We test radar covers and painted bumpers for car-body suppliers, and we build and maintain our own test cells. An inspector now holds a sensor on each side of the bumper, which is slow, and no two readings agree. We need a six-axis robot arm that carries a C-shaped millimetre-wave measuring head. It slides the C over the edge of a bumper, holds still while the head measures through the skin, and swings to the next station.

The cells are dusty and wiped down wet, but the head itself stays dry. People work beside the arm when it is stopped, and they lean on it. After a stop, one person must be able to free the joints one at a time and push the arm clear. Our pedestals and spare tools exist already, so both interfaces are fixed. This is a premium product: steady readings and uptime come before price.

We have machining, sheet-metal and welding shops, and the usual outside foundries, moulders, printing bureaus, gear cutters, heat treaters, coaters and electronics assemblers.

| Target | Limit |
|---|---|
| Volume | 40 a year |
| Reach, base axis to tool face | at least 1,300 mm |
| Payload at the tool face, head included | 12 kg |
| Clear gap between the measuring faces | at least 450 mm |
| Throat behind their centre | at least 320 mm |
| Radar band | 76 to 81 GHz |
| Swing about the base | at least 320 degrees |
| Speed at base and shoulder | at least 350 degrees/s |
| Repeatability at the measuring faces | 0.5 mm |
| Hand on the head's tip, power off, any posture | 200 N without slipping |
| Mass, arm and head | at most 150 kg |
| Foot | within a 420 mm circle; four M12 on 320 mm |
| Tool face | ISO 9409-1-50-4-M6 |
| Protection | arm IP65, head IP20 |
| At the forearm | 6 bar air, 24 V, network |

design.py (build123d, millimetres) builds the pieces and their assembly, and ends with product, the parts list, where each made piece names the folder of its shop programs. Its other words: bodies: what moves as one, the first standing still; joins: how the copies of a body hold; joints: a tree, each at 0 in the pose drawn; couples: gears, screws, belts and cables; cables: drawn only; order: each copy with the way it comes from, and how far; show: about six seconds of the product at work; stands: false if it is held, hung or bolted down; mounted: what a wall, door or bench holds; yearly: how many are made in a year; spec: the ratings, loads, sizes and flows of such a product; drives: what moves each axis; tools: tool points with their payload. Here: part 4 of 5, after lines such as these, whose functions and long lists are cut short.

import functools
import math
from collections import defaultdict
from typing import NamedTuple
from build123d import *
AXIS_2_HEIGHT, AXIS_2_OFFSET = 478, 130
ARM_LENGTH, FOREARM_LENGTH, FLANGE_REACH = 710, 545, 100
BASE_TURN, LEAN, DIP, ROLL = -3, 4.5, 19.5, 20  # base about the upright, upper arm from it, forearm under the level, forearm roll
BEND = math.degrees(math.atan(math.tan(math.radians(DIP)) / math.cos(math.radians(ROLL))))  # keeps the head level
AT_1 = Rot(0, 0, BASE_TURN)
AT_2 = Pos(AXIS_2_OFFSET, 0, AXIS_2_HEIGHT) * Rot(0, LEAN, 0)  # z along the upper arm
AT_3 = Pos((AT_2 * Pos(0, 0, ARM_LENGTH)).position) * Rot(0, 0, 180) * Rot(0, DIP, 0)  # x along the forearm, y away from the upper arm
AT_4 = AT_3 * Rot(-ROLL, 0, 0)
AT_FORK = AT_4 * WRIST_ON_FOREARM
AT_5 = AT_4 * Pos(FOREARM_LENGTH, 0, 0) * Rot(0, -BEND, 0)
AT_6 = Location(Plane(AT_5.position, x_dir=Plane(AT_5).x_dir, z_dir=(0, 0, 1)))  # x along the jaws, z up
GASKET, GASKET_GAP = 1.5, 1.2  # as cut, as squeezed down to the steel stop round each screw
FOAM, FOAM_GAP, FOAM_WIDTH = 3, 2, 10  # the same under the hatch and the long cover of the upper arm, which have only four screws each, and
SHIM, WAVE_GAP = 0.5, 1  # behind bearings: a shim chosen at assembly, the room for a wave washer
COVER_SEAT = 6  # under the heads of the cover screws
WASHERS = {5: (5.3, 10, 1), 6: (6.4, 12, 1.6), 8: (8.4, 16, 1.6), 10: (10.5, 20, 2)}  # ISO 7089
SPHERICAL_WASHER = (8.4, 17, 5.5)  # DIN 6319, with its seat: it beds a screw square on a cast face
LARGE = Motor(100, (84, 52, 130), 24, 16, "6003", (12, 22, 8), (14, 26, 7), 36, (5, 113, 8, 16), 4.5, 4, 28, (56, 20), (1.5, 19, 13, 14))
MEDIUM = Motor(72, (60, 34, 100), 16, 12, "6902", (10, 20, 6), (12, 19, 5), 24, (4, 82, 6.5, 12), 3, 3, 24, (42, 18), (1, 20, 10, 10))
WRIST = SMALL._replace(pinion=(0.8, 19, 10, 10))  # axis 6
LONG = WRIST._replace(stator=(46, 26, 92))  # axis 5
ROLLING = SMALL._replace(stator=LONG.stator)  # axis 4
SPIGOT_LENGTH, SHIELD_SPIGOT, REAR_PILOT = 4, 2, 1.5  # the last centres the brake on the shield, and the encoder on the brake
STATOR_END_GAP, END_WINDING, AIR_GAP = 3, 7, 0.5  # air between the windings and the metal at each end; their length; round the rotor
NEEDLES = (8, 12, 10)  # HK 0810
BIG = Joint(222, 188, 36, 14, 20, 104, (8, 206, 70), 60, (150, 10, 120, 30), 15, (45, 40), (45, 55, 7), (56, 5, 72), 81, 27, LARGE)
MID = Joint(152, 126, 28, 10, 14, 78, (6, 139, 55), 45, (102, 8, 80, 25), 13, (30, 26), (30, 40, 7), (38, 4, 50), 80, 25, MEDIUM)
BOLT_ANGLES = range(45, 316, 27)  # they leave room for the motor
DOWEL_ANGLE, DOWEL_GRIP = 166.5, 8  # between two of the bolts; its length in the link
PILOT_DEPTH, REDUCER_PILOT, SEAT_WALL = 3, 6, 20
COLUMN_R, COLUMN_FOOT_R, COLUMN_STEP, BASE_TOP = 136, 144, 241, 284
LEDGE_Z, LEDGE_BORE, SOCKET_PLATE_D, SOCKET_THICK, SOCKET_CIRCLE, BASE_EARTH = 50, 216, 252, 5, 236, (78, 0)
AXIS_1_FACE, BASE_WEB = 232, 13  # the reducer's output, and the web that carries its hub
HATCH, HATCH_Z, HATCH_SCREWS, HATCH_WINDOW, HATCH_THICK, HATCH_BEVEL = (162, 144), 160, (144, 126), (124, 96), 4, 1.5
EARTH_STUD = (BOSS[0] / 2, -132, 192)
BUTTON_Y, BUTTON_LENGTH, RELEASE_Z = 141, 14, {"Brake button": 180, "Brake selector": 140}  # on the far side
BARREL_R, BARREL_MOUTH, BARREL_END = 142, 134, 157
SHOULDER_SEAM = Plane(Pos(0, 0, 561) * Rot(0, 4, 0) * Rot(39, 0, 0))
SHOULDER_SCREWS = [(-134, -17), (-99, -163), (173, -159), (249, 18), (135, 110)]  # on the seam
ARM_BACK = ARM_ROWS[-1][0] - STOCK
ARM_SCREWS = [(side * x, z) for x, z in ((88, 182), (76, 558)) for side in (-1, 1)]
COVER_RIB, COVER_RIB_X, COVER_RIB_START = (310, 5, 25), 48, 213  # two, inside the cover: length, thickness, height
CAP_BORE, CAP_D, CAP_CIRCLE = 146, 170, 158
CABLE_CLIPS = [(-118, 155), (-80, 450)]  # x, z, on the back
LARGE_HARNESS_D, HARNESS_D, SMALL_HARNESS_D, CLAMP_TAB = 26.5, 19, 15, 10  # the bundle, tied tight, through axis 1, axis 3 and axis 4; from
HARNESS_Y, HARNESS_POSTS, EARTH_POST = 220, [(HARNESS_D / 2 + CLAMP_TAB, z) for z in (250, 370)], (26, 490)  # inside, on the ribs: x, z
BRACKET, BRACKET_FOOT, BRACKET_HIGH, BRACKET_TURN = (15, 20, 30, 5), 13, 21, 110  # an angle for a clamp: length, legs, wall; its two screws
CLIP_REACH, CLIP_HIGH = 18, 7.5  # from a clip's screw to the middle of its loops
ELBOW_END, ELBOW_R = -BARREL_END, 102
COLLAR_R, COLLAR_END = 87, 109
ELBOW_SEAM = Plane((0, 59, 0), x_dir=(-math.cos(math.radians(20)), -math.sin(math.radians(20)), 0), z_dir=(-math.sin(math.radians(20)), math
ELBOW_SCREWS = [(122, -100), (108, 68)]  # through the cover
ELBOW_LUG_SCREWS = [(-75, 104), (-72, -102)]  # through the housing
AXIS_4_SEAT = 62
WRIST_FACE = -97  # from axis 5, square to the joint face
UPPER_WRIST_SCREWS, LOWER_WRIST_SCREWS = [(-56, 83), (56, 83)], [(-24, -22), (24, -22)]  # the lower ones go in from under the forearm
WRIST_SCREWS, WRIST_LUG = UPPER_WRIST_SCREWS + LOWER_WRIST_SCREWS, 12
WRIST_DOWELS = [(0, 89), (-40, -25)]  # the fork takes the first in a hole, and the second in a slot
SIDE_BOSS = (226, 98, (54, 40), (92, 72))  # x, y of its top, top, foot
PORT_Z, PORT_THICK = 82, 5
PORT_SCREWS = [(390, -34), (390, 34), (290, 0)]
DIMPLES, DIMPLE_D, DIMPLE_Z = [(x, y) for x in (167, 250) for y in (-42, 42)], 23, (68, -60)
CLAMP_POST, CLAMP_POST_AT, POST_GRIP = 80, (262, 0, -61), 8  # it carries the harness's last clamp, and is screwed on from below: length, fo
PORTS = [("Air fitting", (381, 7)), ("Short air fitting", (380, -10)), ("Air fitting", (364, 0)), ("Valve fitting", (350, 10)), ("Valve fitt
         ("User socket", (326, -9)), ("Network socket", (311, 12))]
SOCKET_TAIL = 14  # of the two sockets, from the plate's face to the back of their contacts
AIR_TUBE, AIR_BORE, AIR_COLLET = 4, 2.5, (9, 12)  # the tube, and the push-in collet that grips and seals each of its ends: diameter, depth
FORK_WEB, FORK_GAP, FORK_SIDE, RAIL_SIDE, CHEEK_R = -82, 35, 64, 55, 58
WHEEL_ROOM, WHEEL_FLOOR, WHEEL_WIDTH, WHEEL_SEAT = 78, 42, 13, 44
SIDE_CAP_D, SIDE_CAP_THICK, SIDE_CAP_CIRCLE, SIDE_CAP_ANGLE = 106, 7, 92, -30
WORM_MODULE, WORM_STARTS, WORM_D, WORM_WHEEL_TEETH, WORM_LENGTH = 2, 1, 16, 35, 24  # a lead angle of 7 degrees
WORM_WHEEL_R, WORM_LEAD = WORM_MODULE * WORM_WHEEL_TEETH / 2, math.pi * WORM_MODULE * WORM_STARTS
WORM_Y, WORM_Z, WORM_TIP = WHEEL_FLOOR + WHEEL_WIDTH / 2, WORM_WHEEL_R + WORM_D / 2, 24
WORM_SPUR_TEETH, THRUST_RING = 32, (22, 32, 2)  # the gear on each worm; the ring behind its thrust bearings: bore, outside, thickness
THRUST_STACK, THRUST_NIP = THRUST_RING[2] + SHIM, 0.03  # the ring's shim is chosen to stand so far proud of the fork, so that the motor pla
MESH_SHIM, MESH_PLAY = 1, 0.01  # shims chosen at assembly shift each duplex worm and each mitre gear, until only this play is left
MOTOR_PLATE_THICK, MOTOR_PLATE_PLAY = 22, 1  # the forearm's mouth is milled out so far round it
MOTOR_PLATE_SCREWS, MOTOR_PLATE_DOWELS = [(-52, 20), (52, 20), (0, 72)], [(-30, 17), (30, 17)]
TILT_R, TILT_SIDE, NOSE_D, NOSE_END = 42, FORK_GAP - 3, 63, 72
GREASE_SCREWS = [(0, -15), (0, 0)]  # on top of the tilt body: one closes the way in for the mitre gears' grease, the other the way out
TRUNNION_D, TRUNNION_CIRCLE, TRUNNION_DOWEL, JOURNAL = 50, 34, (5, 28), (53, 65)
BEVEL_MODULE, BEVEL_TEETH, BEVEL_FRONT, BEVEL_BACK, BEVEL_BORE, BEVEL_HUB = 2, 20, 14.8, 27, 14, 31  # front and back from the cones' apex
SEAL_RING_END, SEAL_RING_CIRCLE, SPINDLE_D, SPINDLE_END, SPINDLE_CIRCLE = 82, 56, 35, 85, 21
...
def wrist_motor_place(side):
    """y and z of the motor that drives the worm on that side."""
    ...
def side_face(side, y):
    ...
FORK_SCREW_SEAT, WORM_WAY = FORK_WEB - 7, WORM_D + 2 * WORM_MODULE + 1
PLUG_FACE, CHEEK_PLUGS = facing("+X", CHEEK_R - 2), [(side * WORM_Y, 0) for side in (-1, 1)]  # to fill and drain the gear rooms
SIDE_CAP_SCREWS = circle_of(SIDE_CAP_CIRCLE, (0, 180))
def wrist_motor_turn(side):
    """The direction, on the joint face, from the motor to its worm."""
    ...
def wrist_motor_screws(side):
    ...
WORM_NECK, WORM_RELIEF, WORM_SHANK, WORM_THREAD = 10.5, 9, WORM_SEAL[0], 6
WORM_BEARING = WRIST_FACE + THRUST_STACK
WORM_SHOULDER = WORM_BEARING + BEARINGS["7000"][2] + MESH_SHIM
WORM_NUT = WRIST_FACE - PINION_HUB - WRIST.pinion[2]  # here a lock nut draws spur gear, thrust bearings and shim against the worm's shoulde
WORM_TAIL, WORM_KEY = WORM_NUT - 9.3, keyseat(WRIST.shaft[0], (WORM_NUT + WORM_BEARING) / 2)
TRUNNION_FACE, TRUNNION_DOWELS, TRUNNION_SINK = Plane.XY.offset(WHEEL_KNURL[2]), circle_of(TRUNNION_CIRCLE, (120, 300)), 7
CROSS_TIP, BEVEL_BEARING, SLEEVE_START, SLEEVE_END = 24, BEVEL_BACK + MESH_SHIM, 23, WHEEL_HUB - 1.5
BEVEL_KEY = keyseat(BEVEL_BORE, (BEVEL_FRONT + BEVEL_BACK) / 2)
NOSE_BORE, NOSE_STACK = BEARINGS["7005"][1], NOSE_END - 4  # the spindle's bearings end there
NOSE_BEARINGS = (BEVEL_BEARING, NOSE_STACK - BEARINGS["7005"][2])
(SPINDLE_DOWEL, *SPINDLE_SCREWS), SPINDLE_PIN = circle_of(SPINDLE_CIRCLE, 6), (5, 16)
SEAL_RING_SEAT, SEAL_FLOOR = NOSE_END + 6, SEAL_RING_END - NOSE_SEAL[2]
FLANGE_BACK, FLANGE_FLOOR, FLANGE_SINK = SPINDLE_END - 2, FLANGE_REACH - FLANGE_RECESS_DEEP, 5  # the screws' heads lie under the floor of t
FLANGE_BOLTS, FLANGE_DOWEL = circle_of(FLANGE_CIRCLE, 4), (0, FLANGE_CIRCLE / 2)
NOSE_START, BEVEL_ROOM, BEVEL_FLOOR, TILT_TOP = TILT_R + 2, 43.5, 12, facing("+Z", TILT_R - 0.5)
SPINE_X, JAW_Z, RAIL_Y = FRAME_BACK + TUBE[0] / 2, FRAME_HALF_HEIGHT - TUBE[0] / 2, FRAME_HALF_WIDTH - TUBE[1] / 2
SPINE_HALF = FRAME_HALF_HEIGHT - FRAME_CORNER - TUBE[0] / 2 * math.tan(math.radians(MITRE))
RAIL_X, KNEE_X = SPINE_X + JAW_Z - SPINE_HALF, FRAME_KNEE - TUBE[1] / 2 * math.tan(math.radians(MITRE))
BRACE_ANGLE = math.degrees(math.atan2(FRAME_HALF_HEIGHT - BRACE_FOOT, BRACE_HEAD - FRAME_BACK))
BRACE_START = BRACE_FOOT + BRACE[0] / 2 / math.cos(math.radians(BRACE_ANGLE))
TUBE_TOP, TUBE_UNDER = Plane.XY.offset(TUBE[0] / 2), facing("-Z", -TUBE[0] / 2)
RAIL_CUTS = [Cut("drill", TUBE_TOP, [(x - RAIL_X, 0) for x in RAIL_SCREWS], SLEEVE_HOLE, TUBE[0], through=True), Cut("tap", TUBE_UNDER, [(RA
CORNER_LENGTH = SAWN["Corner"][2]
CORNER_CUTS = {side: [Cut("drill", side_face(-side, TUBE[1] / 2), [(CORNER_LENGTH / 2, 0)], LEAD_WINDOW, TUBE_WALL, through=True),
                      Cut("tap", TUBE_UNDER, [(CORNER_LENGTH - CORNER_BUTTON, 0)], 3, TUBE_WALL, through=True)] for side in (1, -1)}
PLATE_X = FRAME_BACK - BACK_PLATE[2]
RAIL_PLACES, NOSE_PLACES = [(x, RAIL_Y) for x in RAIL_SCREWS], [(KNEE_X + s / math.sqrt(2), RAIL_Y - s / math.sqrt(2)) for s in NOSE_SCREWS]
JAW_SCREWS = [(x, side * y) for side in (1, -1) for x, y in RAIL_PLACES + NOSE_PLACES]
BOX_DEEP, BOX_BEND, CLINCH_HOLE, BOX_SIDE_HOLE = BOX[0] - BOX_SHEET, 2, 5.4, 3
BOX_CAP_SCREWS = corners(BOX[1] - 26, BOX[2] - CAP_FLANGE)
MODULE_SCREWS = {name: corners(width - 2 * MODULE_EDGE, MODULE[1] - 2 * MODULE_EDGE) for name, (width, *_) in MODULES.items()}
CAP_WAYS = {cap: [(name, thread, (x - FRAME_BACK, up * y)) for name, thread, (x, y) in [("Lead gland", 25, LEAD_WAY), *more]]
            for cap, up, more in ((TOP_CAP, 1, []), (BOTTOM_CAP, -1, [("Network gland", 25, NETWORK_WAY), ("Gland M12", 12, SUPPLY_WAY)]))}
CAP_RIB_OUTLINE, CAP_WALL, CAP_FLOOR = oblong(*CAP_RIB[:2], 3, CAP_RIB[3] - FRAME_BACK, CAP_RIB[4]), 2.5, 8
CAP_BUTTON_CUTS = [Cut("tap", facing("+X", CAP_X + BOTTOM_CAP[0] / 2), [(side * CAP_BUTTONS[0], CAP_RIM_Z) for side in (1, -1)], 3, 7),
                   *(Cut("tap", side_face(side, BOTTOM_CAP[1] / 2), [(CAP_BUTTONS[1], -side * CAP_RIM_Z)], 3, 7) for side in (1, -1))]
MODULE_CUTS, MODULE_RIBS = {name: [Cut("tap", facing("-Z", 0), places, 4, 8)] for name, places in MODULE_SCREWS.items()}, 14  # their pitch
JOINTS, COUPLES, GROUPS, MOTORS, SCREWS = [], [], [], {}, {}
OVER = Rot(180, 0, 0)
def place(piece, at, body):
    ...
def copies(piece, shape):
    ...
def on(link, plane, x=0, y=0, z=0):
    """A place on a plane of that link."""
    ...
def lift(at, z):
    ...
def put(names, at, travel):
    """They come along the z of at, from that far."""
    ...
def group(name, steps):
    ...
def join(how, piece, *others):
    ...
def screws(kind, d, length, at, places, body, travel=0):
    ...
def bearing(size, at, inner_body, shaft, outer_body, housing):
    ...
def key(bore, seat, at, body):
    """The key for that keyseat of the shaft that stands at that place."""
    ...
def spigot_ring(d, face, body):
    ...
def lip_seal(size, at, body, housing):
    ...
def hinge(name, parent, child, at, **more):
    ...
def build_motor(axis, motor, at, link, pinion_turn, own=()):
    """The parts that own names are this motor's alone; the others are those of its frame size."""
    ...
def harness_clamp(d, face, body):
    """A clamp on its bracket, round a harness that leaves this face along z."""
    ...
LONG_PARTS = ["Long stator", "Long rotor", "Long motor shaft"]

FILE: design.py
def build_cartridge(axis, joint, motor, at, link, deck, other):
    """Reducer, gear case and motor of one main joint: the case is fast to link, the output to the deck of the other."""
    size, shaft, turned_at = "Large" if joint == BIG else "Small", f"input {axis}", lift(deck * OVER, -joint.length)
    case, gear_case = place(f"{size} reducer case", at, link), place(f"{size} gear case", at, link)
    output, tube = place(f"{size} reducer output", turned_at, other), place(f"{size} cable tube", turned_at, other)
    eccentric, wheel = place(f"{size} reducer input", at, shaft), place(f"{size} input wheel", at, shaft)
    dowel = place("Dowel 6x20", turned_at * Pos(joint.output[2] / 2, 0, joint.length - 10), other)
    join("press", output, dowel)
    join("glue", tube, output)  # retaining compound, which also keeps the oil in
    (_, hub_thread, hub_circle), (mount, _, ear, mount_length), motor_at = joint.hub, motor.mount, at * Pos(centre_distance(joint), 0, 0)
    servo = build_motor(axis, motor, motor_at, link, 180 + 180 / motor.pinion[1], LONG_PARTS if motor == ROLLING else ())
    drive = group(f"gear case {axis}", [{"put": [gear_case]}, put(lip_seal(joint.seal, lift(at, joint.floor - joint.seal[2]), link, gear_case), at, 40)])
    hinge(shaft, link, shaft, at)
    COUPLES.append({"follows": shaft, "drive": f"axis {axis}", "ratio": -joint.ratio, "between": [eccentric, output], "unit": True})
    COUPLES.append({"follows": f"rotor {axis}", "drive": shaft, "ratio": -joint.wheel / motor.pinion[1], "between": [MOTORS[axis]["pinion"], wheel]})
    return group(f"cartridge {axis}", [
        {"put": [case, output, eccentric]}, put(place(f"{size} O-ring", lift(at, joint.case - REDUCER_PILOT / 2), link), at, -25), put(tube, at, joint.length + 5), put(dowel, at, 15), put(wheel, at, -30),
        screws("Cap", hub_thread, 12, on(at, facing("-Z", wheel_span(joint)[1] - hub_thread)), circle_of(hub_circle, 4), shaft), put(drive, at, -45),
        screws("Cap", 4, 20, on(at, facing("-Z", joint.case - 12)), circle_of(joint.bolts[1], KEEPER_ANGLES), link), put(place("Oil plug", at * OVER * Pos(*oil_plug(joint)), link), at, -12),
        spigot_ring(motor.spigot, motor_at * OVER, link), put(servo, at, -40), screws("Cap", mount, mount_length, lift(at, -ear) * OVER, motor_screws(joint), link),  # a motor comes off from outside
        *(harness_clamp(harness_size(joint), at * OVER * Rot(0, 0, BRACKET_TURN), link) if axis in (1, 3) else ())])


def fit_cartridge(axis, joint, motor, at, link, casting, deck, other, short=()):
    """The screws at the short angles end clear of the next joint's gear case."""
    (thread, circle, length), face = joint.bolts, lift(at, joint.case + joint.flange)
    dowel = place(f"Dowel 6x{joint.dowel}", at * Pos(*polar(circle / 2, DOWEL_ANGLE), -DOWEL_GRIP), link)
    join("press", dowel, casting)
    return [put(dowel, at, 100), put(build_cartridge(axis, joint, motor, at, link, deck, other), at, 320),
            *(screws("Cap", thread, size, face, circle_of(circle, angles), link) for size, angles in ((length, [a for a in BOLT_ANGLES if a not in short]), (length - 5, short)) if angles)]


def deck_screws(joint, deck, link, travel, as_cast=False):
    """Each washer comes on its screw. Where no cutter reaches, a spherical washer stands in for the spot face."""
    _, thread, circle, length = joint.output
    washer, thick = ("Spherical washer", SPHERICAL_WASHER[2]) if as_cast else (f"Washer M{thread}", WASHERS[thread][2])
    seat = lift(deck, -joint.deck + (0 if as_cast else thick)) * OVER
    return [put([place(washer, seat * Pos(*p), link) for p in circle_of(circle, 8)], seat, travel), screws("Cap", thread, length + 5 * as_cast, lift(seat, thick), circle_of(circle, 8), link, travel)]


def face_seal(axis, at, body, housing):
    seal = place(f"Face seal {axis}", at, body)
    join("press", seal, housing)
    return put(seal, at, 30)


def lay_gasket(gasket, face, body, thread, places):
    """The gasket is squeezed alike from both sides, until the screws clamp through its stops."""
    return [put(place(gasket, lift(face, (GASKET_GAP - GASKET) / 2), body), face, 90), put([place(f"Gasket stop {thread}", face * Pos(*p), body) for p in places], face, 10)]


def lay_foam(gasket, face, body, places):
    """The same for foam, round screws of M6."""
    return [put(place(gasket, lift(face, (FOAM_GAP - FOAM) / 2), body), face, 20), put([place("Foam stop", face * Pos(*p), body) for p in places], face, 10)]


def earth(face, body, length):
    """The lug lies on bare metal, under a screw that holds nothing else."""
    return [*(put(place(name, lift(face, z), body), face, 10) for z, name in enumerate(("Ring terminal", "Washer M5", "Lock washer"))), screws("Cap", 5, length, lift(face, 3), [(0, 0)], body)]


def close(gasket, cover, face, body, thick, kind, places, cover_at=None, more_stops=()):
    return [*lay_gasket(gasket, face, body, kind[0], [*places, *more_stops]), put(place(cover, cover_at or lift(face, GASKET_GAP), body), face, 120),
            screws("Button", *kind, lift(face, GASKET_GAP + thick), places, body)]


# ---- base, shoulder, upper arm, elbow, forearm
WORLD = Location()
base, shoulder, arm = place("Base", AT_1, "base"), place("Shoulder", WORLD, "shoulder"), place("Upper arm", AT_2, "upper arm")
elbow, forearm = place("Elbow", AT_3, "elbow"), place("Forearm", AT_4, "forearm")
DECKS = [on(AT_1, DECK_1), on(AT_2, DECK_2), on(AT_2, DECK_3), on(AT_4, DECK_4)]
TOOL_AXIS = on(AT_6, facing("+X", 0))
AXIS_5 = on(AT_5, side_face(-1, 0))
ROLL_6 = Plane(AT_5).z_dir.get_signed_angle(Plane(AT_6).z_dir, Plane(AT_5).x_dir)
AXES = [("base", "shoulder", lift(WORLD, BASE_TOP), (-180, 180), -90 - BASE_TURN), ("shoulder", "upper arm", on(WORLD, AXIS_2_END, z=BARREL_END), (-130, 147.5), LEAN),
        ("upper arm", "elbow", DECKS[2] * OVER, (-145, 145), -90 - DIP - LEAN), ("elbow", "forearm", on(AT_3, JOINT_4), (-270, 270), -ROLL),
        ("forearm", "wrist", AXIS_5, (-115, 140), BEND), ("wrist", "head", lift(TOOL_AXIS, NOSE_END), (-270, 270), ROLL_6)]  # links, place, range, angle as drawn
for axis, (parent, child, at, (low, high), drawn) in enumerate(AXES, 1):
    hinge(f"axis {axis}", parent, child, at, range=[round(low - drawn, 1), round(high - drawn, 1)])

shoulder_unit = group("shoulder", [
    {"put": [shoulder]}, *fit_cartridge(1, BIG, LARGE, Location(JOINT_1), "shoulder", shoulder, DECKS[0], "base"), *fit_cartridge(2, BIG, LARGE, Location(JOINT_2), "shoulder", shoulder, DECKS[1], "upper arm"),
    face_seal(2, on(WORLD, AXIS_2_END, z=BARREL_END), "shoulder", shoulder)])
elbow_unit = group("elbow", [
    {"put": [elbow]}, *fit_cartridge(3, MID, MEDIUM, on(AT_3, JOINT_3), "elbow", elbow, DECKS[2], "upper arm", BOLT_ANGLES[2:4]), *fit_cartridge(4, MID, ROLLING, on(AT_3, JOINT_4), "elbow", elbow, DECKS[3], "forearm"),
    face_seal(3, on(AT_3, facing("-Y", ELBOW_END)), "elbow", elbow), face_seal(4, on(AT_3, facing("+X", COLLAR_END)), "elbow", elbow)])

SOCKET_PLATE_AT = lift(AT_1, LEDGE_Z - SOCKET_THICK)
BASE_BOARD_AT = AT_1 * Pos(0, BASE_BOARD_Y, LEDGE_Z)
socket_unit = group("socket plate", [
    {"put": [place("Socket plate", SOCKET_PLATE_AT, "base")]}, put(place("Harness socket", SOCKET_PLATE_AT * Pos(0, HARNESS_SOCKET_Y), "base"), WORLD, -25),
    screws("Cap", 4, 8, SOCKET_PLATE_AT * Pos(0, HARNESS_SOCKET_Y, -4) * OVER, corners(*HARNESS_SOCKET_SCREWS), "base"), *harness_clamp(LARGE_HARNESS_D, AT_1 * Pos(0, HARNESS_START, LEDGE_Z), "base"),
    *earth(AT_1 * Pos(*BASE_EARTH, LEDGE_Z) * Rot(0, 0, 180), "base", 8), put([place("Spacer bolt", BASE_BOARD_AT * Pos(*p), "base") for p in corners(*BASE_BOARD_SCREWS)], WORLD, 10), put(place("Base board", lift(BASE_BOARD_AT, STANDOFF), "base"), WORLD, 10),
    screws("Button", 3, 6, lift(BASE_BOARD_AT, STANDOFF + BOARD_THICK), corners(*BASE_BOARD_SCREWS), "base")])
POSTS_AT, ARM_FACE_AT, ARM_BACK_AT = (on(AT_2, face) for face in (POST_FACE, ARM_INSIDE, ARM_OUTSIDE))
arm_cover = place("Arm cover", lift(ARM_FACE_AT, FOAM_GAP), "upper arm")
cover_ribs = [place("Cover rib", ARM_FACE_AT * Pos(side * COVER_RIB_X, COVER_RIB_START, FOAM_GAP - COVER_RIB[2] / 2) * Rot(0, 0, 90), "upper arm") for side in (-1, 1)]
join("weld", arm_cover, *cover_ribs)  # in short stitches, with the cover clamped flat
arm_unit = group("upper arm", [
    {"put": [arm]}, put([place("Harness clamp", POSTS_AT * Pos(*p), "upper arm") for p in HARNESS_POSTS], POSTS_AT, 80), screws("Cap", 5, 10, lift(POSTS_AT, 2), HARNESS_POSTS, "upper arm"),
    *earth(POSTS_AT * Pos(*EARTH_POST), "upper arm", 12), put([place(f"Gland M{thread}", ARM_BACK_AT * Pos(-x, z), "upper arm") for thread, (x, z) in ARM_GLANDS.items()], ARM_BACK_AT, 12),
    *lay_foam("Arm gasket", ARM_FACE_AT, "upper arm", ARM_SCREWS), put(group("arm cover", [{"put": [arm_cover]}, put(cover_ribs, ARM_FACE_AT, -10)]), ARM_FACE_AT, 40), screws("Button", 6, 16, lift(ARM_FACE_AT, FOAM_GAP + ARM_NOTCH_FLOOR), ARM_SCREWS, "upper arm")])
POST_AT, POST_SEAT_AT = on(AT_4, POST_FOOT), on(AT_4, POST_SEAT)
post_unit = group("clamp post", [{"put": [place("Clamp post", POST_AT, "forearm")]}, put(place("Small harness clamp", lift(POST_AT, CLAMP_POST), "forearm"), POST_AT, 10),
                                 screws("Cap", 5, 8, lift(POST_AT, CLAMP_POST + 2), [(0, 0)], "forearm")])
foot_ring = place("Foot ring", AT_1, "base")
join("glue", foot_ring, base)
ARM_STEPS = [{"put": [base]}, put(foot_ring, WORLD, -10), face_seal(1, lift(AT_1, BASE_TOP), "base", base), put(shoulder_unit, WORLD, 80), *deck_screws(BIG, DECKS[0], "base", 250),
             put(arm_unit, DECKS[1], -30), *deck_screws(BIG, DECKS[1], "upper arm", 120), put(elbow_unit, DECKS[2], 30), *deck_screws(MID, DECKS[2], "upper arm", 120),
             put(forearm, DECKS[3], -50), *deck_screws(MID, DECKS[3], "forearm", 350, as_cast=True),
             {"put": [post_unit], "path": [[round(v, 3) for v in Plane(AT_4).from_local_coords(move) - AT_4.position] for move in ((0, 0, 20), (250, 0, 0))]},
             put(place("Sealing washer", POST_SEAT_AT, "forearm"), POST_SEAT_AT, 10), screws("Cap", 5, 16, lift(POST_SEAT_AT, 1), [(0, 0)], "forearm")]

# ---- wrist: built whole on the bench, since each worm must be screwed into its throated wheel from behind
WORM_AXIS, WORM_TURN, NOSE_AXIS = on(AT_FORK, facing("+X", 0)), -90, on(AT_5, facing("+X", 0))
CROSS_AT, TRUNNION_AT = AXIS_5 * Rot(0, 0, 180 / BEVEL_TEETH - ROLL_6), on(AT_5, side_face(1, 0))
fork, motor_plate = place("Wrist fork", AT_FORK, "forearm"), place("Motor plate", lift(WORM_AXIS, WRIST_FACE - MOTOR_PLATE_THICK), "forearm")
tilt, trunnion, bearing_sleeve = place("Tilt body", AT_5, "wrist"), place("Trunnion", TRUNNION_AT, "wrist"), place("Bearing sleeve", AXIS_5, "wrist")
cross_shaft, spindle = place("Cross shaft", CROSS_AT, "cross shaft"), place("Spindle", TOOL_AXIS, "head")
join("glue", bearing_sleeve, tilt)  # retaining compound, which also seals it
hinge("cross shaft", "wrist", "cross shaft", AXIS_5)
fork_steps, plate_steps, worm_steps, wheels, side_bearings, side_caps = [{"put": [fork]}], [{"put": [motor_plate]}], [], {}, {}, []

for axis, side, shaft, shaft_body, shaft_joint, motor, own in ((5, 1, trunnion, "wrist", "axis 5", LONG, ["Long motor housing", *LONG_PARTS]),
                                                               (6, -1, cross_shaft, "cross shaft", "cross shaft", WRIST, ["Wrist motor housing", "Light brake", "Light brake disc"])):
    body, line, turn, cheek = f"worm {axis}", WORM_AXIS * Pos(side * WORM_Y, WORM_Z), wrist_motor_turn(side), on(AT_FORK, side_face(side, 0))
    worm_at, spur_ratio = line * Rot(0, 0, WORM_TURN), WORM_SPUR_TEETH / motor.pinion[1]
    worm, worm_gear = place("Worm", worm_at, body), place("Worm spur gear", lift(worm_at, WRIST_FACE - PINION_HUB) * OVER, body)
    needles, wheels[axis] = place("Needle bearing", lift(line, WORM_TIP + 0.5 - NEEDLES[2]), "forearm"), place("Worm wheel", lift(cheek, WORM_Y) * Rot(0, 0, -90 * side), shaft_body)
    join("press", needles, fork)
    join("press", worm_gear, worm)
    join("press", wheels[axis], shaft)
    hinge(body, "forearm", body, line)
    fork_steps += [put(needles, line, -130), put(lip_seal(CHEEK_SEAL, lift(cheek, CHEEK_SEAL_FLOOR), "forearm", fork), cheek, 35)]
    worm_unit = group(body, [
        {"put": [worm]}, put(lip_seal(WORM_SEAL, lift(line, WORM_SHOULDER - MESH_SHIM), "forearm", fork), line, -50),
        put(place("Shim 10x14", lift(line, WORM_SHOULDER - MESH_SHIM), body), line, -40), put(bearing("7000", lift(line, WORM_BEARING), body, worm, "forearm", fork), line, -40),
        key(motor.shaft[0], WORM_KEY, worm_at, body), put(place("Thrust ring", lift(line, WRIST_FACE + SHIM), "forearm"), line, -30),
        put(place("Shim 22x32", lift(line, WRIST_FACE - THRUST_NIP), "forearm"), line, -30), put(worm_gear, line, -25),
        put(place("Washer M6", lift(line, WORM_NUT) * OVER, body), line, -12), put(place("Lock nut", lift(line, WORM_NUT - WASHERS[WORM_THREAD][2]) * OVER, body), line, -12)])
    worm_steps.append({**put(worm_unit, line, -130), "lead": WORM_LEAD, "at": tuple(line.position)})
    servo = build_motor(axis, motor, WORM_AXIS * Pos(*wrist_motor_place(side), WRIST_FACE - MOTOR_PLATE_THICK) * Rot(0, 0, turn), "forearm",
                        (turn + 180 - WORM_TURN) * spur_ratio + 180 / motor.pinion[1], own + ["Wrist pinion"])
    plate_steps += [put(servo, line, -30), screws("Cap", 4, 12, lift(WORM_AXIS, WRIST_FACE - MOTOR_PLATE_THICK + 3.5), wrist_motor_screws(side), "forearm")]
    COUPLES += [{"follows": body, "drive": shaft_joint, "ratio": WORM_WHEEL_TEETH / WORM_STARTS, "starts": WORM_STARTS, "between": [worm, wheels[axis]]},
                {"follows": f"rotor {axis}", "drive": body, "ratio": -spur_ratio, "between": [MOTORS[axis]["pinion"], worm_gear]}]
    cap_at = lift(cheek, FORK_SIDE) * Rot(0, 0, -side * SIDE_CAP_ANGLE)
    cap = place("Side cap", cap_at, "forearm")
    side_bearings[axis] = put(bearing("32904", lift(cheek, JOURNAL[0]), shaft_body, shaft, "forearm", cap), cheek, 15)  # pressed on while an anvil can still back its shaft
    side_caps += [put(place("Shim 32x37", lift(cheek, JOURNAL[1]), "forearm"), cheek, 10),
                  spigot_ring(WHEEL_ROOM, lift(cheek, FORK_SIDE), "forearm"), put(cap, cheek, 15), screws("Button", 5, 12, lift(cap_at, 3), SIDE_CAP_SCREWS, "forearm")]
bevels = [place("Bevel gear", CROSS_AT, "cross shaft"), place("Bevel gear", TOOL_AXIS, "head")]
join("press", bevels[0], cross_shaft)
join("press", bevels[1], spindle)
COUPLES.append({"follows": "cross shaft", "drive": "axis 6", "ratio": -1, "between": bevels})
trunnion_unit = group("trunnion", [{"put": [trunnion]}, put(wheels[5], AXIS_5, -25)])
sleeve_unit = group("bearing sleeve", [{"put": [bearing_sleeve]}, put(bearing("6004", lift(AXIS_5, BEVEL_BEARING), "cross shaft", cross_shaft, "wrist", bearing_sleeve), AXIS_5, 20)])
cross_unit = group("cross shaft", [
    {"put": [cross_shaft]}, put(wheels[6], AXIS_5, 25), side_bearings[6], put(sleeve_unit, AXIS_5, -70), put(place("Shim 20x26", lift(AXIS_5, BEVEL_BACK), "cross shaft"), AXIS_5, -60),
    key(BEVEL_BORE, BEVEL_KEY, CROSS_AT, "cross shaft"), put(bevels[0], AXIS_5, -55), put(place("Circlip", CROSS_AT, "cross shaft"), AXIS_5, -45),
    put(bearing("6801", lift(AXIS_5, -CROSS_TIP), "cross shaft", cross_shaft, "wrist", tilt), AXIS_5, -10)])
seal_ring = place("Seal ring", NOSE_AXIS, "wrist")
spindle_dowel = place("Dowel {}x{}".format(*SPINDLE_PIN), TOOL_AXIS * Pos(*SPINDLE_DOWEL, SPINDLE_END - SPINDLE_PIN[1] / 2), "head")
spindle_unit = group("spindle", [
    {"put": [spindle]}, put(spindle_dowel, TOOL_AXIS, 12),
    put(place("Shim 37x47", lift(NOSE_AXIS, NOSE_STACK), "wrist"), TOOL_AXIS, -70), put(bearing("7005", lift(TOOL_AXIS, NOSE_BEARINGS[1]), "head", spindle, "wrist", tilt), TOOL_AXIS, -70),
    put(place("Inner spacer", TOOL_AXIS, "head"), TOOL_AXIS, -60), put(place("Outer spacer", NOSE_AXIS, "wrist"), TOOL_AXIS, -60),
    put(bearing("7005", lift(TOOL_AXIS, NOSE_BEARINGS[0]), "head", spindle, "wrist", tilt), TOOL_AXIS, -35), put(place("Shim 25x31", lift(TOOL_AXIS, BEVEL_BACK), "head"), TOOL_AXIS, -20),
    key(BEVEL_BORE, BEVEL_KEY, TOOL_AXIS, "head"), put(bevels[1], TOOL_AXIS, -20), put(place("Circlip", TOOL_AXIS, "head"), TOOL_AXIS, -5)])
tool_flange, flange_dowel = place("Tool flange", TOOL_AXIS, "head"), place("Dowel 6x16", TOOL_AXIS * Pos(*FLANGE_DOWEL, FLANGE_REACH - 7), "head")
trunnion_dowels = [place("Dowel {}x{}".format(*TRUNNION_DOWEL), TRUNNION_AT * Pos(*p, TILT_SIDE - 8), "wrist") for p in TRUNNION_DOWELS]
plate_dowels = [place("Dowel 4x12", WORM_AXIS * Pos(*p, WRIST_FACE - 6), "forearm") for p in MOTOR_PLATE_DOWELS]
WRIST_SEAM_AT = on(AT_4, WRIST_SEAM)
wrist_dowels = [place("Dowel 6x20", WRIST_SEAM_AT * Pos(*p, -9.5), "forearm") for p in WRIST_DOWELS]
join("press", flange_dowel, tool_flange)
join("press", spindle_dowel, spindle)
join("press", trunnion, *trunnion_dowels)
join("press", fork, *plate_dowels)
join("press", forearm, *wrist_dowels)
flange_unit = group("tool flange", [{"put": [tool_flange]}, put(flange_dowel, TOOL_AXIS, 12)])
wrist_unit = group("wrist", [
    *fork_steps, put(tilt, TOOL_AXIS, 120), put(trunnion_unit, AXIS_5, -45), put(trunnion_dowels, TRUNNION_AT, 45),
    screws("Cap", 4, 20, on(TRUNNION_AT, TRUNNION_FACE, z=-TRUNNION_SINK), circle_of(TRUNNION_CIRCLE, 6), "wrist"), side_bearings[5], put(cross_unit, AXIS_5, 95), *side_caps,
    put(spindle_unit, TOOL_AXIS, 80), spigot_ring(NOSE_BORE, lift(NOSE_AXIS, NOSE_END), "wrist"), put(seal_ring, TOOL_AXIS, 20),
    screws("Cap", 3, 12, lift(NOSE_AXIS, SEAL_RING_SEAT), circle_of(SEAL_RING_CIRCLE, 6), "wrist"), put(lip_seal(NOSE_SEAL, lift(NOSE_AXIS, SEAL_RING_END) * OVER, "wrist", seal_ring), TOOL_AXIS, 15),
    put(flange_unit, TOOL_AXIS, 15), put([place("Flange screw", TOOL_AXIS * Pos(*p, FLANGE_FLOOR - FLANGE_SINK), "head") for p in SPINDLE_SCREWS], TOOL_AXIS, 25),
    *worm_steps, put(plate_dowels, WORM_AXIS, -12), put(group("wrist motors", plate_steps), WORM_AXIS, -25), screws("Cap", 5, 30, on(AT_FORK, FORK_BACK, z=MOTOR_PLATE_THICK), MOTOR_PLATE_SCREWS, "forearm"),
    put([place("Oil plug", on(AT_FORK, PLUG_FACE, *p), "forearm") for p in CHEEK_PLUGS], WORM_AXIS, 14), screws("Button", 5, 8, on(AT_5, TILT_TOP), GREASE_SCREWS, "wrist")])
WRIST_STEPS = [put(wrist_dowels, WORM_AXIS, 15), *lay_gasket("Wrist gasket", WRIST_SEAM_AT, "forearm", 6, WRIST_SCREWS), put(wrist_unit, WORM_AXIS, 220),
               screws("Cap", 6, 20, lift(WORM_AXIS, FORK_SCREW_SEAT), UPPER_WRIST_SCREWS, "forearm"), screws("Cap", 6, 25, on(AT_4, WRIST_LUGS), [(y, -z) for y, z in LOWER_WRIST_SCREWS], "forearm", 110)]

# ---- covers
PORTS_AT, HATCH_AT = on(AT_4, PORT_FACE), on(AT_1, HATCH_FACE, 0, HATCH_Z)
clips = [(ARM_BACK_AT * Pos(*p), "upper arm") for p in ARM_CLIP_SCREWS] + [(on(AT_4, CLIP_FACE, *CLIP_SCREW), "forearm")]
COVER_STEPS = [put(socket_unit, WORLD, -90), screws("Cap", 5, 12, SOCKET_PLATE_AT * OVER, circle_of(SOCKET_CIRCLE, 4), "base"),
               *lay_foam("Hatch gasket", HATCH_AT, "base", corners(*HATCH_SCREWS)), put(place("Hatch", lift(HATCH_AT, FOAM_GAP), "base"), HATCH_AT, 120),
               screws("Button", 6, 16, lift(HATCH_AT, FOAM_GAP + HATCH_THICK), corners(*HATCH_SCREWS), "base"),
               screws("Button", 5, 8, on(AT_1, EARTH_FACE), [EARTH_STUD[1:]], "base"), put([place(name, on(AT_1, BUTTON_FACE, 0, z), "base") for name, z in RELEASE_Z.items()], on(AT_1, BUTTON_FACE), 20),
               *close("Shoulder gasket", "Shoulder cover", Location(SHOULDER_SEAM), "shoulder", COVER_SEAT, (6, 16), SHOULDER_SCREWS, WORLD),
               *(step for z in (0, ARM_LENGTH) for step in close("Cap gasket", "Arm cap", on(AT_2, ARM_OUTSIDE, 0, z), "upper arm", 4, (4, 12), circle_of(CAP_CIRCLE, 4))),
               *(step for at, link in clips for step in (put(place("Cable clip", at, link), at, 10), screws("Button", 4, 8, lift(at, 3), [(0, 0)], link))),
               *close("Elbow gasket", "Elbow cover", on(AT_3, ELBOW_SEAM), "elbow", COVER_SEAT, (6, 16), ELBOW_SCREWS, AT_3, ELBOW_LUG_SCREWS),
               screws("Button", 6, 16, on(AT_3, ELBOW_LUGS), [(x, -y) for x, y in ELBOW_LUG_SCREWS], "elbow", 130),
               *close("Port gasket", "Port plate", PORTS_AT, "forearm", PORT_THICK, (5, 12), PORT_SCREWS),
               put([place(name, PORTS_AT * Pos(*p, GASKET_GAP + PORT_THICK), "forearm") for name, p in PORTS], PORTS_AT, 25),
               *(screws("Button", 6, 6, on(AT_4, facing(up, z)), DIMPLES, "forearm", 40) for up, z in zip(("+Z", "-Z"), DIMPLE_Z))]

# ---- head: the lower jaw is the upper one turned over about the tool axis
JAWS = [AT_6, AT_6 * OVER]
back_plate = place("Back plate", lift(TOOL_AXIS, PLATE_X), "head")
spines = {side: place("Spine", AT_6 * Pos(SPINE_X, side * RAIL_Y, -SPINE_HALF) * Rot(0, -90, 0), "head") for side in (1, -1)}
cross_bar = place("Cross bar", on(AT_6, Plane((FRAME_BACK - CROSS_BAR[1] / 2, -FRAME_HALF_WIDTH, CROSS_BAR_Z), x_dir=(0, 1, 0), z_dir=(1, 0, 0))), "head")
join("weld", back_plate, *spines.values())  # TIG, all of the frame
join("weld", cross_bar, *spines.values())
frame_steps = [{"put": [back_plate]}, put(spines.values(), TOOL_AXIS, 20), put(cross_bar, TOOL_AXIS, -20)]
panel_steps = []
for jaw, up in zip(JAWS, (1, -1)):
    noses = []
    for side in (1, -1):
        slant = jaw * Pos(SPINE_X, side * RAIL_Y, SPINE_HALF) * Rot(0, -45, 0)
        corner, rail_at = place("Corner" if side > 0 else "Opposite corner", slant, "head"), jaw * Pos(RAIL_X, side * RAIL_Y, JAW_Z)
        duct = place("Duct", on(slant, side_face(side, 0), DUCT_START, 0, -TUBE[1] / 2 - DUCT[1]), "head")
        rail = place("Left rail" if side > 0 else "Right rail", rail_at, "head")
        noses.append(place("Nose", jaw * Pos(KNEE_X, side * RAIL_Y, JAW_Z) * Rot(0, 0, -45 * side) * Rot(90 - 90 * side, 0, 0), "head"))
        brace = place("Brace", jaw * Pos(FRAME_BACK, side * (FRAME_HALF_WIDTH + BRACE[1] / 2), BRACE_START) * Rot(0, -BRACE_ANGLE, 0) * Rot(90, 0, 0), "head")
        join("weld", corner, spines[side * up], rail, duct)
        join("weld", noses[-1], rail)
        join("weld", brace, spines[side * up], rail)
        outward = on(jaw, side_face(side, 0))
        frame_steps += [put(piece, outward, 40) for piece in (corner, rail, brace)] + [put(duct, outward, -20), put(noses[-1], jaw, 50)]
        panel_steps += [screws("Button", 3, 6, on(at, TUBE_UNDER), cuts[-1].at, "head") for at, cuts in ((slant, CORNER_CUTS[side]), (rail_at, RAIL_CUTS))]
        for tube, places in ((rail, RAIL_PLACES), (noses[-1], NOSE_PLACES)):
            sleeves = [place("Sleeve", jaw * Pos(x, side * y, JAW_INSIDE) * Rot(0, -90, 0), "head") for x, y in places]
            join("weld", tube, *sleeves)
            frame_steps.append(put(sleeves, jaw, 40))
    peg = place("Peg", jaw * Pos(PEG_X, 0, FRAME_HALF_HEIGHT) * Rot(0, 0, 45) * Rot(0, -90, 0), "head")
    join("weld", *noses)
    join("weld", peg, *noses)
    frame_steps.append(put(peg, jaw, 10))
    plate, spacer, board, bezel = (lift(jaw * Pos(PANEL_X, 0, JAW_INSIDE - sum(PANEL_LAYERS[:k])) * Rot(0, 0, 45) * OVER, 0) for k in range(4))
    antenna, absorber = place("Antenna board", board, "head"), place("Absorber", bezel, "head")
    join("glue", absorber, antenna)
    panel_steps += [put(place("Panel plate", lift(jaw, JAW_INSIDE - PANEL_LAYERS[0]), "head"), jaw, -20), screws("Button", 4, 40, lift(jaw, JAW_INSIDE + SLEEVE[2]), JAW_SCREWS, "head"),
                    put(place("Panel spacer", spacer, "head"), jaw, -20), put(antenna, jaw, -20), put([absorber, place("Panel bezel", bezel, "head")], jaw, -20),
                    screws("Cap", 3, 12, lift(bezel, PANEL_LAYERS[3]), corners(PANEL_SCREWS, PANEL_SCREWS), "head")]
BOX_AT = lift(TOOL_AXIS, FRAME_BACK)
CAPS_AT = [jaw * Pos(FRAME_BACK, 0, BOX[2] / 2) for jaw in JAWS]
box = place("Box", BOX_AT, "head")
standoffs = [place("Standoff", BOX_AT * Pos(*p), "head") for p in corners(*POWER_BOARD_SCREWS)]
nuts = [place("Clinch nut", BOX_AT * Pos(*p, BOX_DEEP - BOX_SHEET) * OVER, "head") for p in corners(*BOX_SCREWS)]
join("press", box, *standoffs, *nuts)
box_steps = [{"put": [box]}, put(standoffs, BOX_AT, -15), put(nuts, BOX_AT, -10)]
for (name, (_, *middle)), at, size in zip(MODULES.items(), CAPS_AT, (TOP_CAP, BOTTOM_CAP)):
    cap = place("Top cap" if size == TOP_CAP else "Bottom cap", at, "head")
    glands = [place(gland, at * Pos(*p, size[2] - CAP_FLOOR) * OVER, "head") for gland, _, p in CAP_WAYS[size]]
    box_steps += [put(place(name, BOX_AT * Pos(*middle, BOX_SHEET), "head"), BOX_AT, 120), screws("Button", 4, 8, BOX_AT * Pos(*middle) * OVER, MODULE_SCREWS[name], "head"),
                  put(group(cap.lower()[:-2], [{"put": [cap]}, put(glands, at, -30)]), at, 30)]
box_steps += [screws("Button", 3, 6, on(CAPS_AT[1], cut.face), cut.at, "head") for cut in CAP_BUTTON_CUTS]
box_steps += [screws("Button", 4, 10, BOX_AT * OVER, BOX_CAP_SCREWS, "head"), put(place("Power board", lift(BOX_AT, STANDOFF), "head"), BOX_AT, 120),
              screws("Button", 3, 6, lift(BOX_AT, STANDOFF + BOARD_THICK), corners(*POWER_BOARD_SCREWS), "head")]
HEAD_CLIP_AT = TOOL_AXIS * Pos(*HEAD_CLIP, PLATE_X) * OVER
head_unit = group("head", [  # it is wired and calibrated on the bench, and goes on and off whole, with only the box's front removed
    *frame_steps, *panel_steps, put(place("Cable clip", HEAD_CLIP_AT, "head"), HEAD_CLIP_AT, 10), screws("Button", 4, 8, lift(HEAD_CLIP_AT, 3), [(0, 0)], "head"),
    put(group("box", box_steps), TOOL_AXIS, 60), screws("Cap", 5, 12, lift(BOX_AT, BOX_SHEET), corners(*BOX_BOLTS), "head", 130)])
adapter, head_dowel = place("Adapter", TOOL_AXIS, "head"), place("Dowel 6x16", TOOL_AXIS * Pos(*FLANGE_DOWEL, PLATE_X - 8), "head")
join("press", head_dowel, adapter)
adapter_unit = group("adapter", [{"put": [adapter]}, put(head_dowel, TOOL_AXIS, 12)])
HEAD_STEPS = [put(adapter_unit, TOOL_AXIS, 35), put(head_unit, TOOL_AXIS, 20),
              screws("Cap", 6, 35, lift(TOOL_AXIS, FRAME_BACK - 6.5), FLANGE_BOLTS, "head", 160), put(place("Box front", lift(BOX_AT, BOX_DEEP), "head"), BOX_AT, 20),
              screws("Button", 4, 8, lift(BOX_AT, BOX[0]), corners(*BOX_SCREWS), "head")]


# ================================================================ cables
# Rails, all from the controller, whose cabinet is left out:
#   400 V from six fused amplifiers, 8.5 A (23 peak) to motors 1 and 2, 3.2 A (9.5) to motor 3, 2.3 A (5.5) to motors 4 and 5, 1.6 A (2) to motor 6: harness socket, then one hybrid cable
#     to each motor's socket (4 x 1.5 mm2 in 9 mm, 4 x 1 in 8, 4 x 0.5 in 6.5, each with a brake pair and a screened encoder pair), then leads to stator and brake.
#   Earth: from the harness socket to a screw in the socket plate, and on to a screw in the upper arm. Shoulder, elbow and forearm have their motors' earth cores.
#   24 V, 4 A for the six brakes: harness socket to the base board, through its fuse and two force-guided relays in series, and back to the brake pairs of the hybrid cables.
#     Each channel of the controller's stop circuit drives one relay, and reads both back before every start. On a stop the amplifiers first brake the arm,
#     then the relays drop, and once the brakes hold the amplifiers are cut. A 24 V clamp lets the brakes close quickly if the power fails.
#     The selector on the base chooses one brake, and the button beside it frees that one while it is held.
#     Once the amplifiers are cut, contacts in the controller that close without power short the windings of motors 2, 3 and 4, so that a freed joint sinks slowly.
#   5 V, 0.2 A to each encoder, from its amplifier, on the encoder pair.
#   24 V, 2 A and a network line for the user's sockets on the forearm; air at 6 bar, by a tube, to the short fitting there. The other four are closed spares.
#   24 V, 3 A and the network for the head, in two grey cables: from the harness socket through axes 1 and 2, then outside the arm, to the power board and the digitiser.
#     The power board gives 12 V, 3 A to signal source and digitiser. By a black cable the digitiser sets the source's sweep, and shares its trigger and clock.
#     Amber cables carry 12 V, clock, trigger and data between the digitiser and each antenna board; red coaxial leads bring each board the source's reference signal.
# The harness is clamped in each link from base to forearm. Its lines are rated for 360 degrees of twist a metre, and it lies in a coil in the base and in the forearm, to have that length between its clamps.
CABLES = []
LINKS = {"base": AT_1, "shoulder": WORLD, "upper arm": AT_2, "elbow": AT_3, "forearm": AT_4, "head": AT_6}
UP, DOWN, AHEAD, BEHIND = (0, 0, 1), (0, 0, -1), (1, 0, 0), (-1, 0, 0)


def stop(link, point, heading, at=None):
    """A point of a cable's way, and its direction there, given in the link's own coordinates."""
    frame = Plane(at or LINKS[link])
    spot = frame.from_local_coords(point)
    return link, spot, (frame.from_local_coords(Vector(point) + Vector(heading)) - spot).normalized()


def cable(d, finish, stops):
    CABLES.append({"d": d, "finish": finish, "through": [[link, [round(v, 2) for v in spot], [round(v, 4) for v in heading]] for link, spot, heading in stops]})


def coil(link, plane, radius, start, pitch, first, last):
    """The stops of a right-handed helix round the z of that plane, from the first angle to the last."""
    return [stop(link, (*polar(radius, angle), start + pitch * (angle - first) / 360), (*polar(radius, angle + 90), pitch / math.tau), on(LINKS[link], plane)) for angle in range(first, last + 1, 45)]


def lane(line, *stretches):
    """The way of one line beside the harness's middle: in each stretch it keeps its place in that bundle."""
    out, last, sides = [], Vector(UP), [Plane(AT_1).x_dir, Plane(AT_1).y_dir]
    for stretch, (x, y) in zip(stretches, LINES[line][1:]):
        for link, spot, heading in stretch:
            if (hinge_line := last.cross(heading)).length > 1e-6:
                sides = [side.rotate(Axis((0, 0, 0), hinge_line), last.get_angle(heading)) for side in sides]
            out.append((link, spot + sides[0] * x + sides[1] * y, heading))
            last = heading
    return out


def to_socket(axis, side):
    """The end of a motor's cable, which enters its socket sideways."""
    at, motor, link = (MOTORS[axis][key] for key in ("socket", "motor", "link"))
    x, z = -motor.encoder[0] / 2 - 4.5, motor_stations(motor)[4] + 1 + PLUG[2] / 2
    return [stop(link, (x, side * (PLUG[1] / 2 + out), z), (0, -side, 0), at) for out in (4, 0)]


SOCKET_BACK, BASE_BOARD_TOP, PORT_TOP = LEDGE_Z - SOCKET_THICK + HARNESS_SOCKET_SPAN[2], LEDGE_Z + STANDOFF + BOARD_THICK, PORT_Z + GASKET_GAP + PORT_THICK
POST_LOOP = (CLAMP_POST_AT[0], -SMALL_HARNESS_D / 2 - CLAMP_TAB, CLAMP_POST_AT[2] + CLAMP_POST + SMALL_HARNESS_D / 2 + 1.5)

THROUGH_1 = [*(stop("base", (0, HARNESS_START, z), UP) for z in (SOCKET_BACK, LEDGE_Z + BRACKET[2] - 1)), stop("base", (-27, 32, 127), (-1, -0.1, 0.6)), stop("base", (-72, 1, 140), (-0.5, -1, -0.1)),
             *coil("base", Plane.XY, *BASE_COIL), stop("base", (61, 45, 151), (-1, 0.5, 0.2)), stop("base", (16, 42, 171), (-1, -0.8, 0.8)), stop("base", (0, 0, AXIS_1_FACE + 4), UP), stop("shoulder", (0, 0, JOINT_1.origin.Z + BRACKET[2]), UP)]
THROUGH_2 = [stop("shoulder", (44, -34, 416), (1, -0.6, 0.3)), stop("shoulder", (104, -44, 442), (0.7, 0.3, 0.65)), stop("shoulder", (AXIS_2_OFFSET, 30, AXIS_2_HEIGHT), (0, 1, 0)), stop("upper arm", (0, 176, 0), (0, 1, 0))]
UP_THE_ARM = [stop("upper arm", (0, HARNESS_Y, z), UP) for z in (46, HARNESS_POSTS[-1][1] + 20)]
THROUGH_3 = [stop("upper arm", (0, HARNESS_Y, ARM_LENGTH - 46), UP), stop("upper arm", (0, 176, ARM_LENGTH), (0, -1, 0)), stop("elbow", (0, JOINT_3.origin.Y + BRACKET[2], 0), (0, 1, 0))]
THROUGH_4 = [stop("elbow", (54, 0, 0), AHEAD), stop("forearm", (AXIS_4_SEAT + MID.length, 0, 0), AHEAD), stop("forearm", (171, -5, -16), (0.7, 0, -1)), stop("forearm", (189, 12, -38), (0.4, 1, -0.3)),
             stop("forearm", (195, 40, -34), (0, 1, 0.7)), *coil("forearm", facing("+X", 0), *FOREARM_COIL), stop("forearm", (211, 24, 39), (0.1, -1, 0.2)), stop("forearm", (225, -5, 37), (0.9, -1, -0.5)),
             *(stop("forearm", Vector(POST_LOOP) + (along, 0, 0), AHEAD) for along in (-7, 7))]
TO_ELBOW = THROUGH_2 + UP_THE_ARM + THROUGH_3
ORANGE = "orange rubber"
cable(LINES["motor 1"][0], ORANGE, lane("motor 1", THROUGH_1) + [stop("shoulder", (-1, -62, 430), (0.3, -1, 0.9)), stop("shoulder", (2, -80, 525), (-0.1, 0.3, 1))] + to_socket(1, -1))
cable(LINES["motor 2"][0], ORANGE, lane("motor 2", THROUGH_1) + [stop("shoulder", (59, -27, 416), (1, -0.5, 0.3)), stop("shoulder", (89, -114, 417), (0, -1, 0.2))] + to_socket(2, -1))
cable(LINES["motor 3"][0], ORANGE, lane("motor 3", THROUGH_1, TO_ELBOW) + [stop("elbow", (-45, -5, -6), (-0.7, 1, -0.1)), stop("elbow", (-57, 52, -5), (0.2, 1, -0.1))] + to_socket(3, -1))
cable(LINES["motor 4"][0], ORANGE, lane("motor 4", THROUGH_1, TO_ELBOW) + [stop("elbow", (-19, -10, 7), (-0.4, 1, 0.3)), stop("elbow", (-64, 40, 33), (-1, -0.2, 0.1))] + to_socket(4, -1))
for axis, side, shift in ((5, 1, 0), (6, -1, 22)):  # in a loop over the motors, so that each is plugged in before the wrist slides home
    loop = [stop("forearm", (x + shift, side * y, z), (dx, side * dy, dz)) for x, y, z, dx, dy, dz in ((338, 4, 48, 1, 0.3, 0.1), (359, 32, 47, 0, 1, -0.1), (336, 59, 38, -1, 0.2, -0.3), (274, 65, 22, -0.9, 0.1, -1))]
    cable(LINES[f"motor {axis}"][0], ORANGE, lane(f"motor {axis}", THROUGH_1, TO_ELBOW, THROUGH_4) + loop + to_socket(axis, -side))
for line, finish, bend, name in (("user", "grey rubber", (300, -12, 40), "User socket"), ("network", "green rubber", (293, 0, 38), "Network socket"), ("air", "blue plastic", (356, -10, 42), "Short air fitting")):
    x, y = dict(PORTS)[name]
    route = lane(line, THROUGH_1, TO_ELBOW, THROUGH_4) + [stop("forearm", bend, (1, 0.8 * (line == "network"), 0.6))]
    if line == "air":  # each end goes to the floor of its collet
        route = [stop("base", (AIR_CONTACT[0], HARNESS_SOCKET_Y + AIR_CONTACT[1], SOCKET_BACK - AIR_COLLET[1]), UP), *route, *(stop("forearm", (x, y, PORT_TOP - deep), UP) for deep in (7 + AIR_COLLET[1], 7))]
    else:
        route.append(stop("forearm", (x, y, PORT_TOP - SOCKET_TAIL), UP))
    cable(LINES[line][0], finish, route)
for x, y in BRAKE_TERMINALS:  # the brakes' supply, both stop channels and their read-back to the base board; the brakes' leads from it
    cable(5, "grey rubber", [stop("base", (x, HARNESS_SOCKET_Y, SOCKET_BACK), UP), *coil("base", Plane((x, (HARNESS_SOCKET_Y + BASE_BOARD_Y + y) / 2, 68), x_dir=(0, 1, 0), z_dir=AHEAD), (HARNESS_SOCKET_Y - BASE_BOARD_Y - y) / 2, 0, 0, 0, 180),
                             stop("base", (x, BASE_BOARD_Y + y, BASE_BOARD_TOP), DOWN)])
for d, (name, (x, y)) in zip((3, 4.5), RELEASE_TERMINALS.items()):  # along the wall, and under the coil
    side = math.copysign(1, x)
    cable(d, "grey rubber", [stop("base", (0, BUTTON_Y - BUTTON_LENGTH + 3, RELEASE_Z[name]), (0, -1, 0)), stop("base", (side * 24, 108, RELEASE_Z[name] - 6), (side, 0, -0.3)), stop("base", (side * 112, 0, 104), (0, -1, -0.2)),
                             stop("base", (side * 66, -72, 88), (-side, -0.3, 0)), stop("base", (x, BASE_BOARD_Y + y, BASE_BOARD_TOP), DOWN)])
EARTH, BASE_LUG = "green and yellow rubber", (BASE_EARTH[0], BASE_EARTH[1] + 16, LEDGE_Z + 2)
cable(3, EARTH, [stop("base", (42, HARNESS_SOCKET_Y + 10, SOCKET_BACK), UP), stop("base", (58, 62, 80), (1, 0.9, -0.1)), stop("base", (BASE_LUG[0], 52, LEDGE_Z + 12), (0.1, -1, -0.7)), stop("base", BASE_LUG, (0, -1, 0))])
cable(LINES["earth"][0], EARTH, [stop("base", BASE_LUG, (0, 1, 0)), stop("base", (BASE_LUG[0] - 18, 44, 76), (-1, 0, 0.6)), *lane("earth", THROUGH_1, THROUGH_2 + UP_THE_ARM)[2:],
                                 stop("upper arm", (EARTH_POST[0], POST_FACE.origin.Y - 2, EARTH_POST[1] - 16), UP)])
for drive in MOTORS.values():  # from each socket to the stator and the brake
    at, motor, link = (drive[key] for key in ("at", "motor", "link"))
    (_, end, _, brake_back, encoder_back), (_, y) = motor_stations(motor), lead_hole(motor)
    cable(motor.lead, "black rubber", [stop(link, (0, motor.encoder[0] / 2, encoder_back + 1), (0, 0.4, 1), at), stop(link, (0, y, brake_back), UP, at), stop(link, (0, y, end + SHIELD_SPIGOT + STATOR_END_GAP), UP, at)])
    cable(2, "black rubber", [stop(link, (0, -motor.encoder[0] / 2, encoder_back + 1), (0, -0.6, 1), at), stop(link, (0, -y - 2, brake_back), UP, at)])
BOX_FLOOR, BOARD_FACE, MODULE_FACE, MODULE_INSIDE = -BOX[2] / 2 - BOTTOM_CAP[2], FRAME_BACK + STANDOFF + BOARD_THICK, FRAME_BACK + BOX_SHEET + MODULE[0], MODULE_Z - MODULE[1] / 2


def dress(line, k, thread):
    """One of the head's two cables: in the harness to its gland in the upper arm, and through four clips to under the box.
    It is heat-set into a spiral before the elbow and another before the wrist, which pay out for the whole travel of axes 3 to 6 and draw back."""
    back, side, (gland_x, gland_z), (radius, pitch) = ARM_BACK + CLIP_HIGH, -SIDE_BOSS[1] - CLIP_HIGH, ARM_GLANDS[thread], SPIRAL
    (arm_x, arm_y, arm_z, arm_turns), (wrist_x, wrist_y, wrist_z, wrist_turns) = ARM_SPIRAL, WRIST_SPIRAL
    shift = math.copysign(pitch / 4, k)
    return [*lane(line, THROUGH_1, THROUGH_2), *(stop("upper arm", (gland_x, ARM_BACK + out, gland_z), (0, 1, 0)) for out in (-12, GLANDS[thread][1])), stop("upper arm", (gland_x - 4, ARM_BACK + 58 + k, gland_z + 40 + k), UP),
            *(stop("upper arm", (x + k, back, z + along), UP) for x, z in CABLE_CLIPS for along in (-20, 20)),
            *coil("upper arm", Plane((arm_x, arm_y, 0)), radius, arm_z - shift, pitch, 270, 90 + 360 * arm_turns), stop("upper arm", (-138, 226 + k, 650 + k), (-0.3, -1, 0.2)),
            *(stop("forearm", (SIDE_BOSS[0] + along, side, CLIP_SCREW[0] + CLIP_REACH + k), AHEAD) for along in (-20, 20)),
            *coil("forearm", facing("+X", 0).shift_origin((0, wrist_y, wrist_z)), radius, wrist_x + shift, pitch, 135, 135 + 360 * wrist_turns),
            *(stop("head", (PLATE_X - CLIP_HIGH, HEAD_CLIP[0] + CLIP_REACH + k, HEAD_CLIP[1] + along), DOWN) for along in (20, -20)), stop("head", (112 - k, -92 + k, -190), (0.35, 0.1, -1))]


NETWORK_TOP = Vector(FRAME_BACK + BOX_SHEET + MODULE[0] / 2, 0, NETWORK_PLUG - MODULE_INSIDE)  # of the plug
NETWORK_SPAN = Vector(*NETWORK_WAY, NETWORK_TOP.Z) - NETWORK_TOP
cable(LINES["head network"][0], "#a4a9ae rubber", dress("head network", 5, 16) + [  # network and trigger, in a loop on the lower jaw, up beside the digitiser and down into its socket
    stop("head", (190, -66, -258), AHEAD), stop("head", (262, -68, -260), AHEAD), stop("head", (318, -10, -254), (0, 1, 0)), stop("head", (250, NETWORK_WAY[1], -254), BEHIND),
    stop("head", (*NETWORK_WAY, BOX_FLOOR - 3), UP), *coil("head", Plane(NETWORK_TOP + NETWORK_SPAN / 2, x_dir=NETWORK_SPAN, z_dir=NETWORK_SPAN.cross(Vector(UP))), NETWORK_SPAN.length / 2, 0, 0, 0, 180),
    stop("head", (NETWORK_TOP.X, 0, -MODULE_INSIDE - NETWORK_PORT[2]), DOWN)])
cable(LINES["head supply"][0], "#7d8286 rubber", dress("head supply", -5, 12) + [  # 24 V to the power board
    stop("head", (190, -78, -266), AHEAD), stop("head", (228, -74, -236), (0, 0.1, 1)), stop("head", (*SUPPLY_WAY, BOX_FLOOR - 3), UP), stop("head", (*SUPPLY_WAY, -90), UP),
    stop("head", (BOARD_FACE, *POWER_INLET), BEHIND)])
for y, z in POWER_OUTLETS:  # 12 V to each module
    up = math.copysign(1, z)
    cable(4, "black rubber", [stop("head", (BOARD_FACE, y, z), AHEAD), stop("head", (BOARD_FACE + 24, y, z + up * 20), (0, 0, up)), stop("head", (BOARD_FACE + 24, y, up * MODULE_INSIDE), (0, 0, up))])
cable(5, "black rubber", [stop("head", (BOARD_FACE + 20, -70, up * MODULE_INSIDE), UP) for up in (-1, 1)])  # sweep settings, trigger and clock, from the digitiser to the source
for jaw, up in zip(JAWS, (1, -1)):  # from both modules through one cap, the far duct and the tubes to each panel
    slant = jaw * Pos(SPINE_X, -up * RAIL_Y, SPINE_HALF) * Rot(0, -45, 0)
    for d, finish, spread, module, k, socket in zip((3, 4), ("#b01830 rubber", "#b08850 rubber"), (-LEAD_SPREAD, LEAD_SPREAD), (MODULE_Z, -MODULE_Z), (2.5, -2.5), ANTENNA_SOCKETS):
        x, y, end = LEAD_WAY[0], LEAD_WAY[1] + spread, PANEL_X + socket[0] * math.sqrt(2)
        cable(d, finish, [
            stop("head", (MODULE_FACE, MODULE_RIBS * round(y / MODULE_RIBS), module + up * 8), AHEAD), stop("head", (x, y, module + up * 40), (0, 0, up)), stop("head", (x, up * y, BOX[2] / 2 - 20), UP, jaw), stop("head", (x, up * y, BOX[2] / 2 + 18), UP, jaw),
            stop("head", (DUCT_START - 4, up * (TUBE[1] / 2 + 12), k), (1, -up * 0.8, 0), slant), stop("head", (CORNER_LENGTH / 2, up * (TUBE[1] / 2 - 1), k), (1, -up, 0), slant), stop("head", (CORNER_LENGTH - 22, 0, k), AHEAD, slant),
            stop("head", (RAIL_X + 24, -up * RAIL_Y, JAW_Z + k), AHEAD, jaw), stop("head", (RAIL_WINDOW - 30, -up * RAIL_Y, JAW_Z + k), AHEAD, jaw), stop("head", (RAIL_WINDOW, -up * (RAIL_Y - TUBE[1] / 2 + 1), JAW_Z + k), (1, up, 0), jaw),
            stop("head", (end - 22, -up * 22, JAW_Z + k), (1, up, 0), jaw), stop("head", (end, 0, JAW_INSIDE - sum(PANEL_LAYERS[:2])), DOWN, jaw)])

if __name__ == "__main__":
    assembly = Compound(children=[
        *copies("Base", make_base()),  # Base
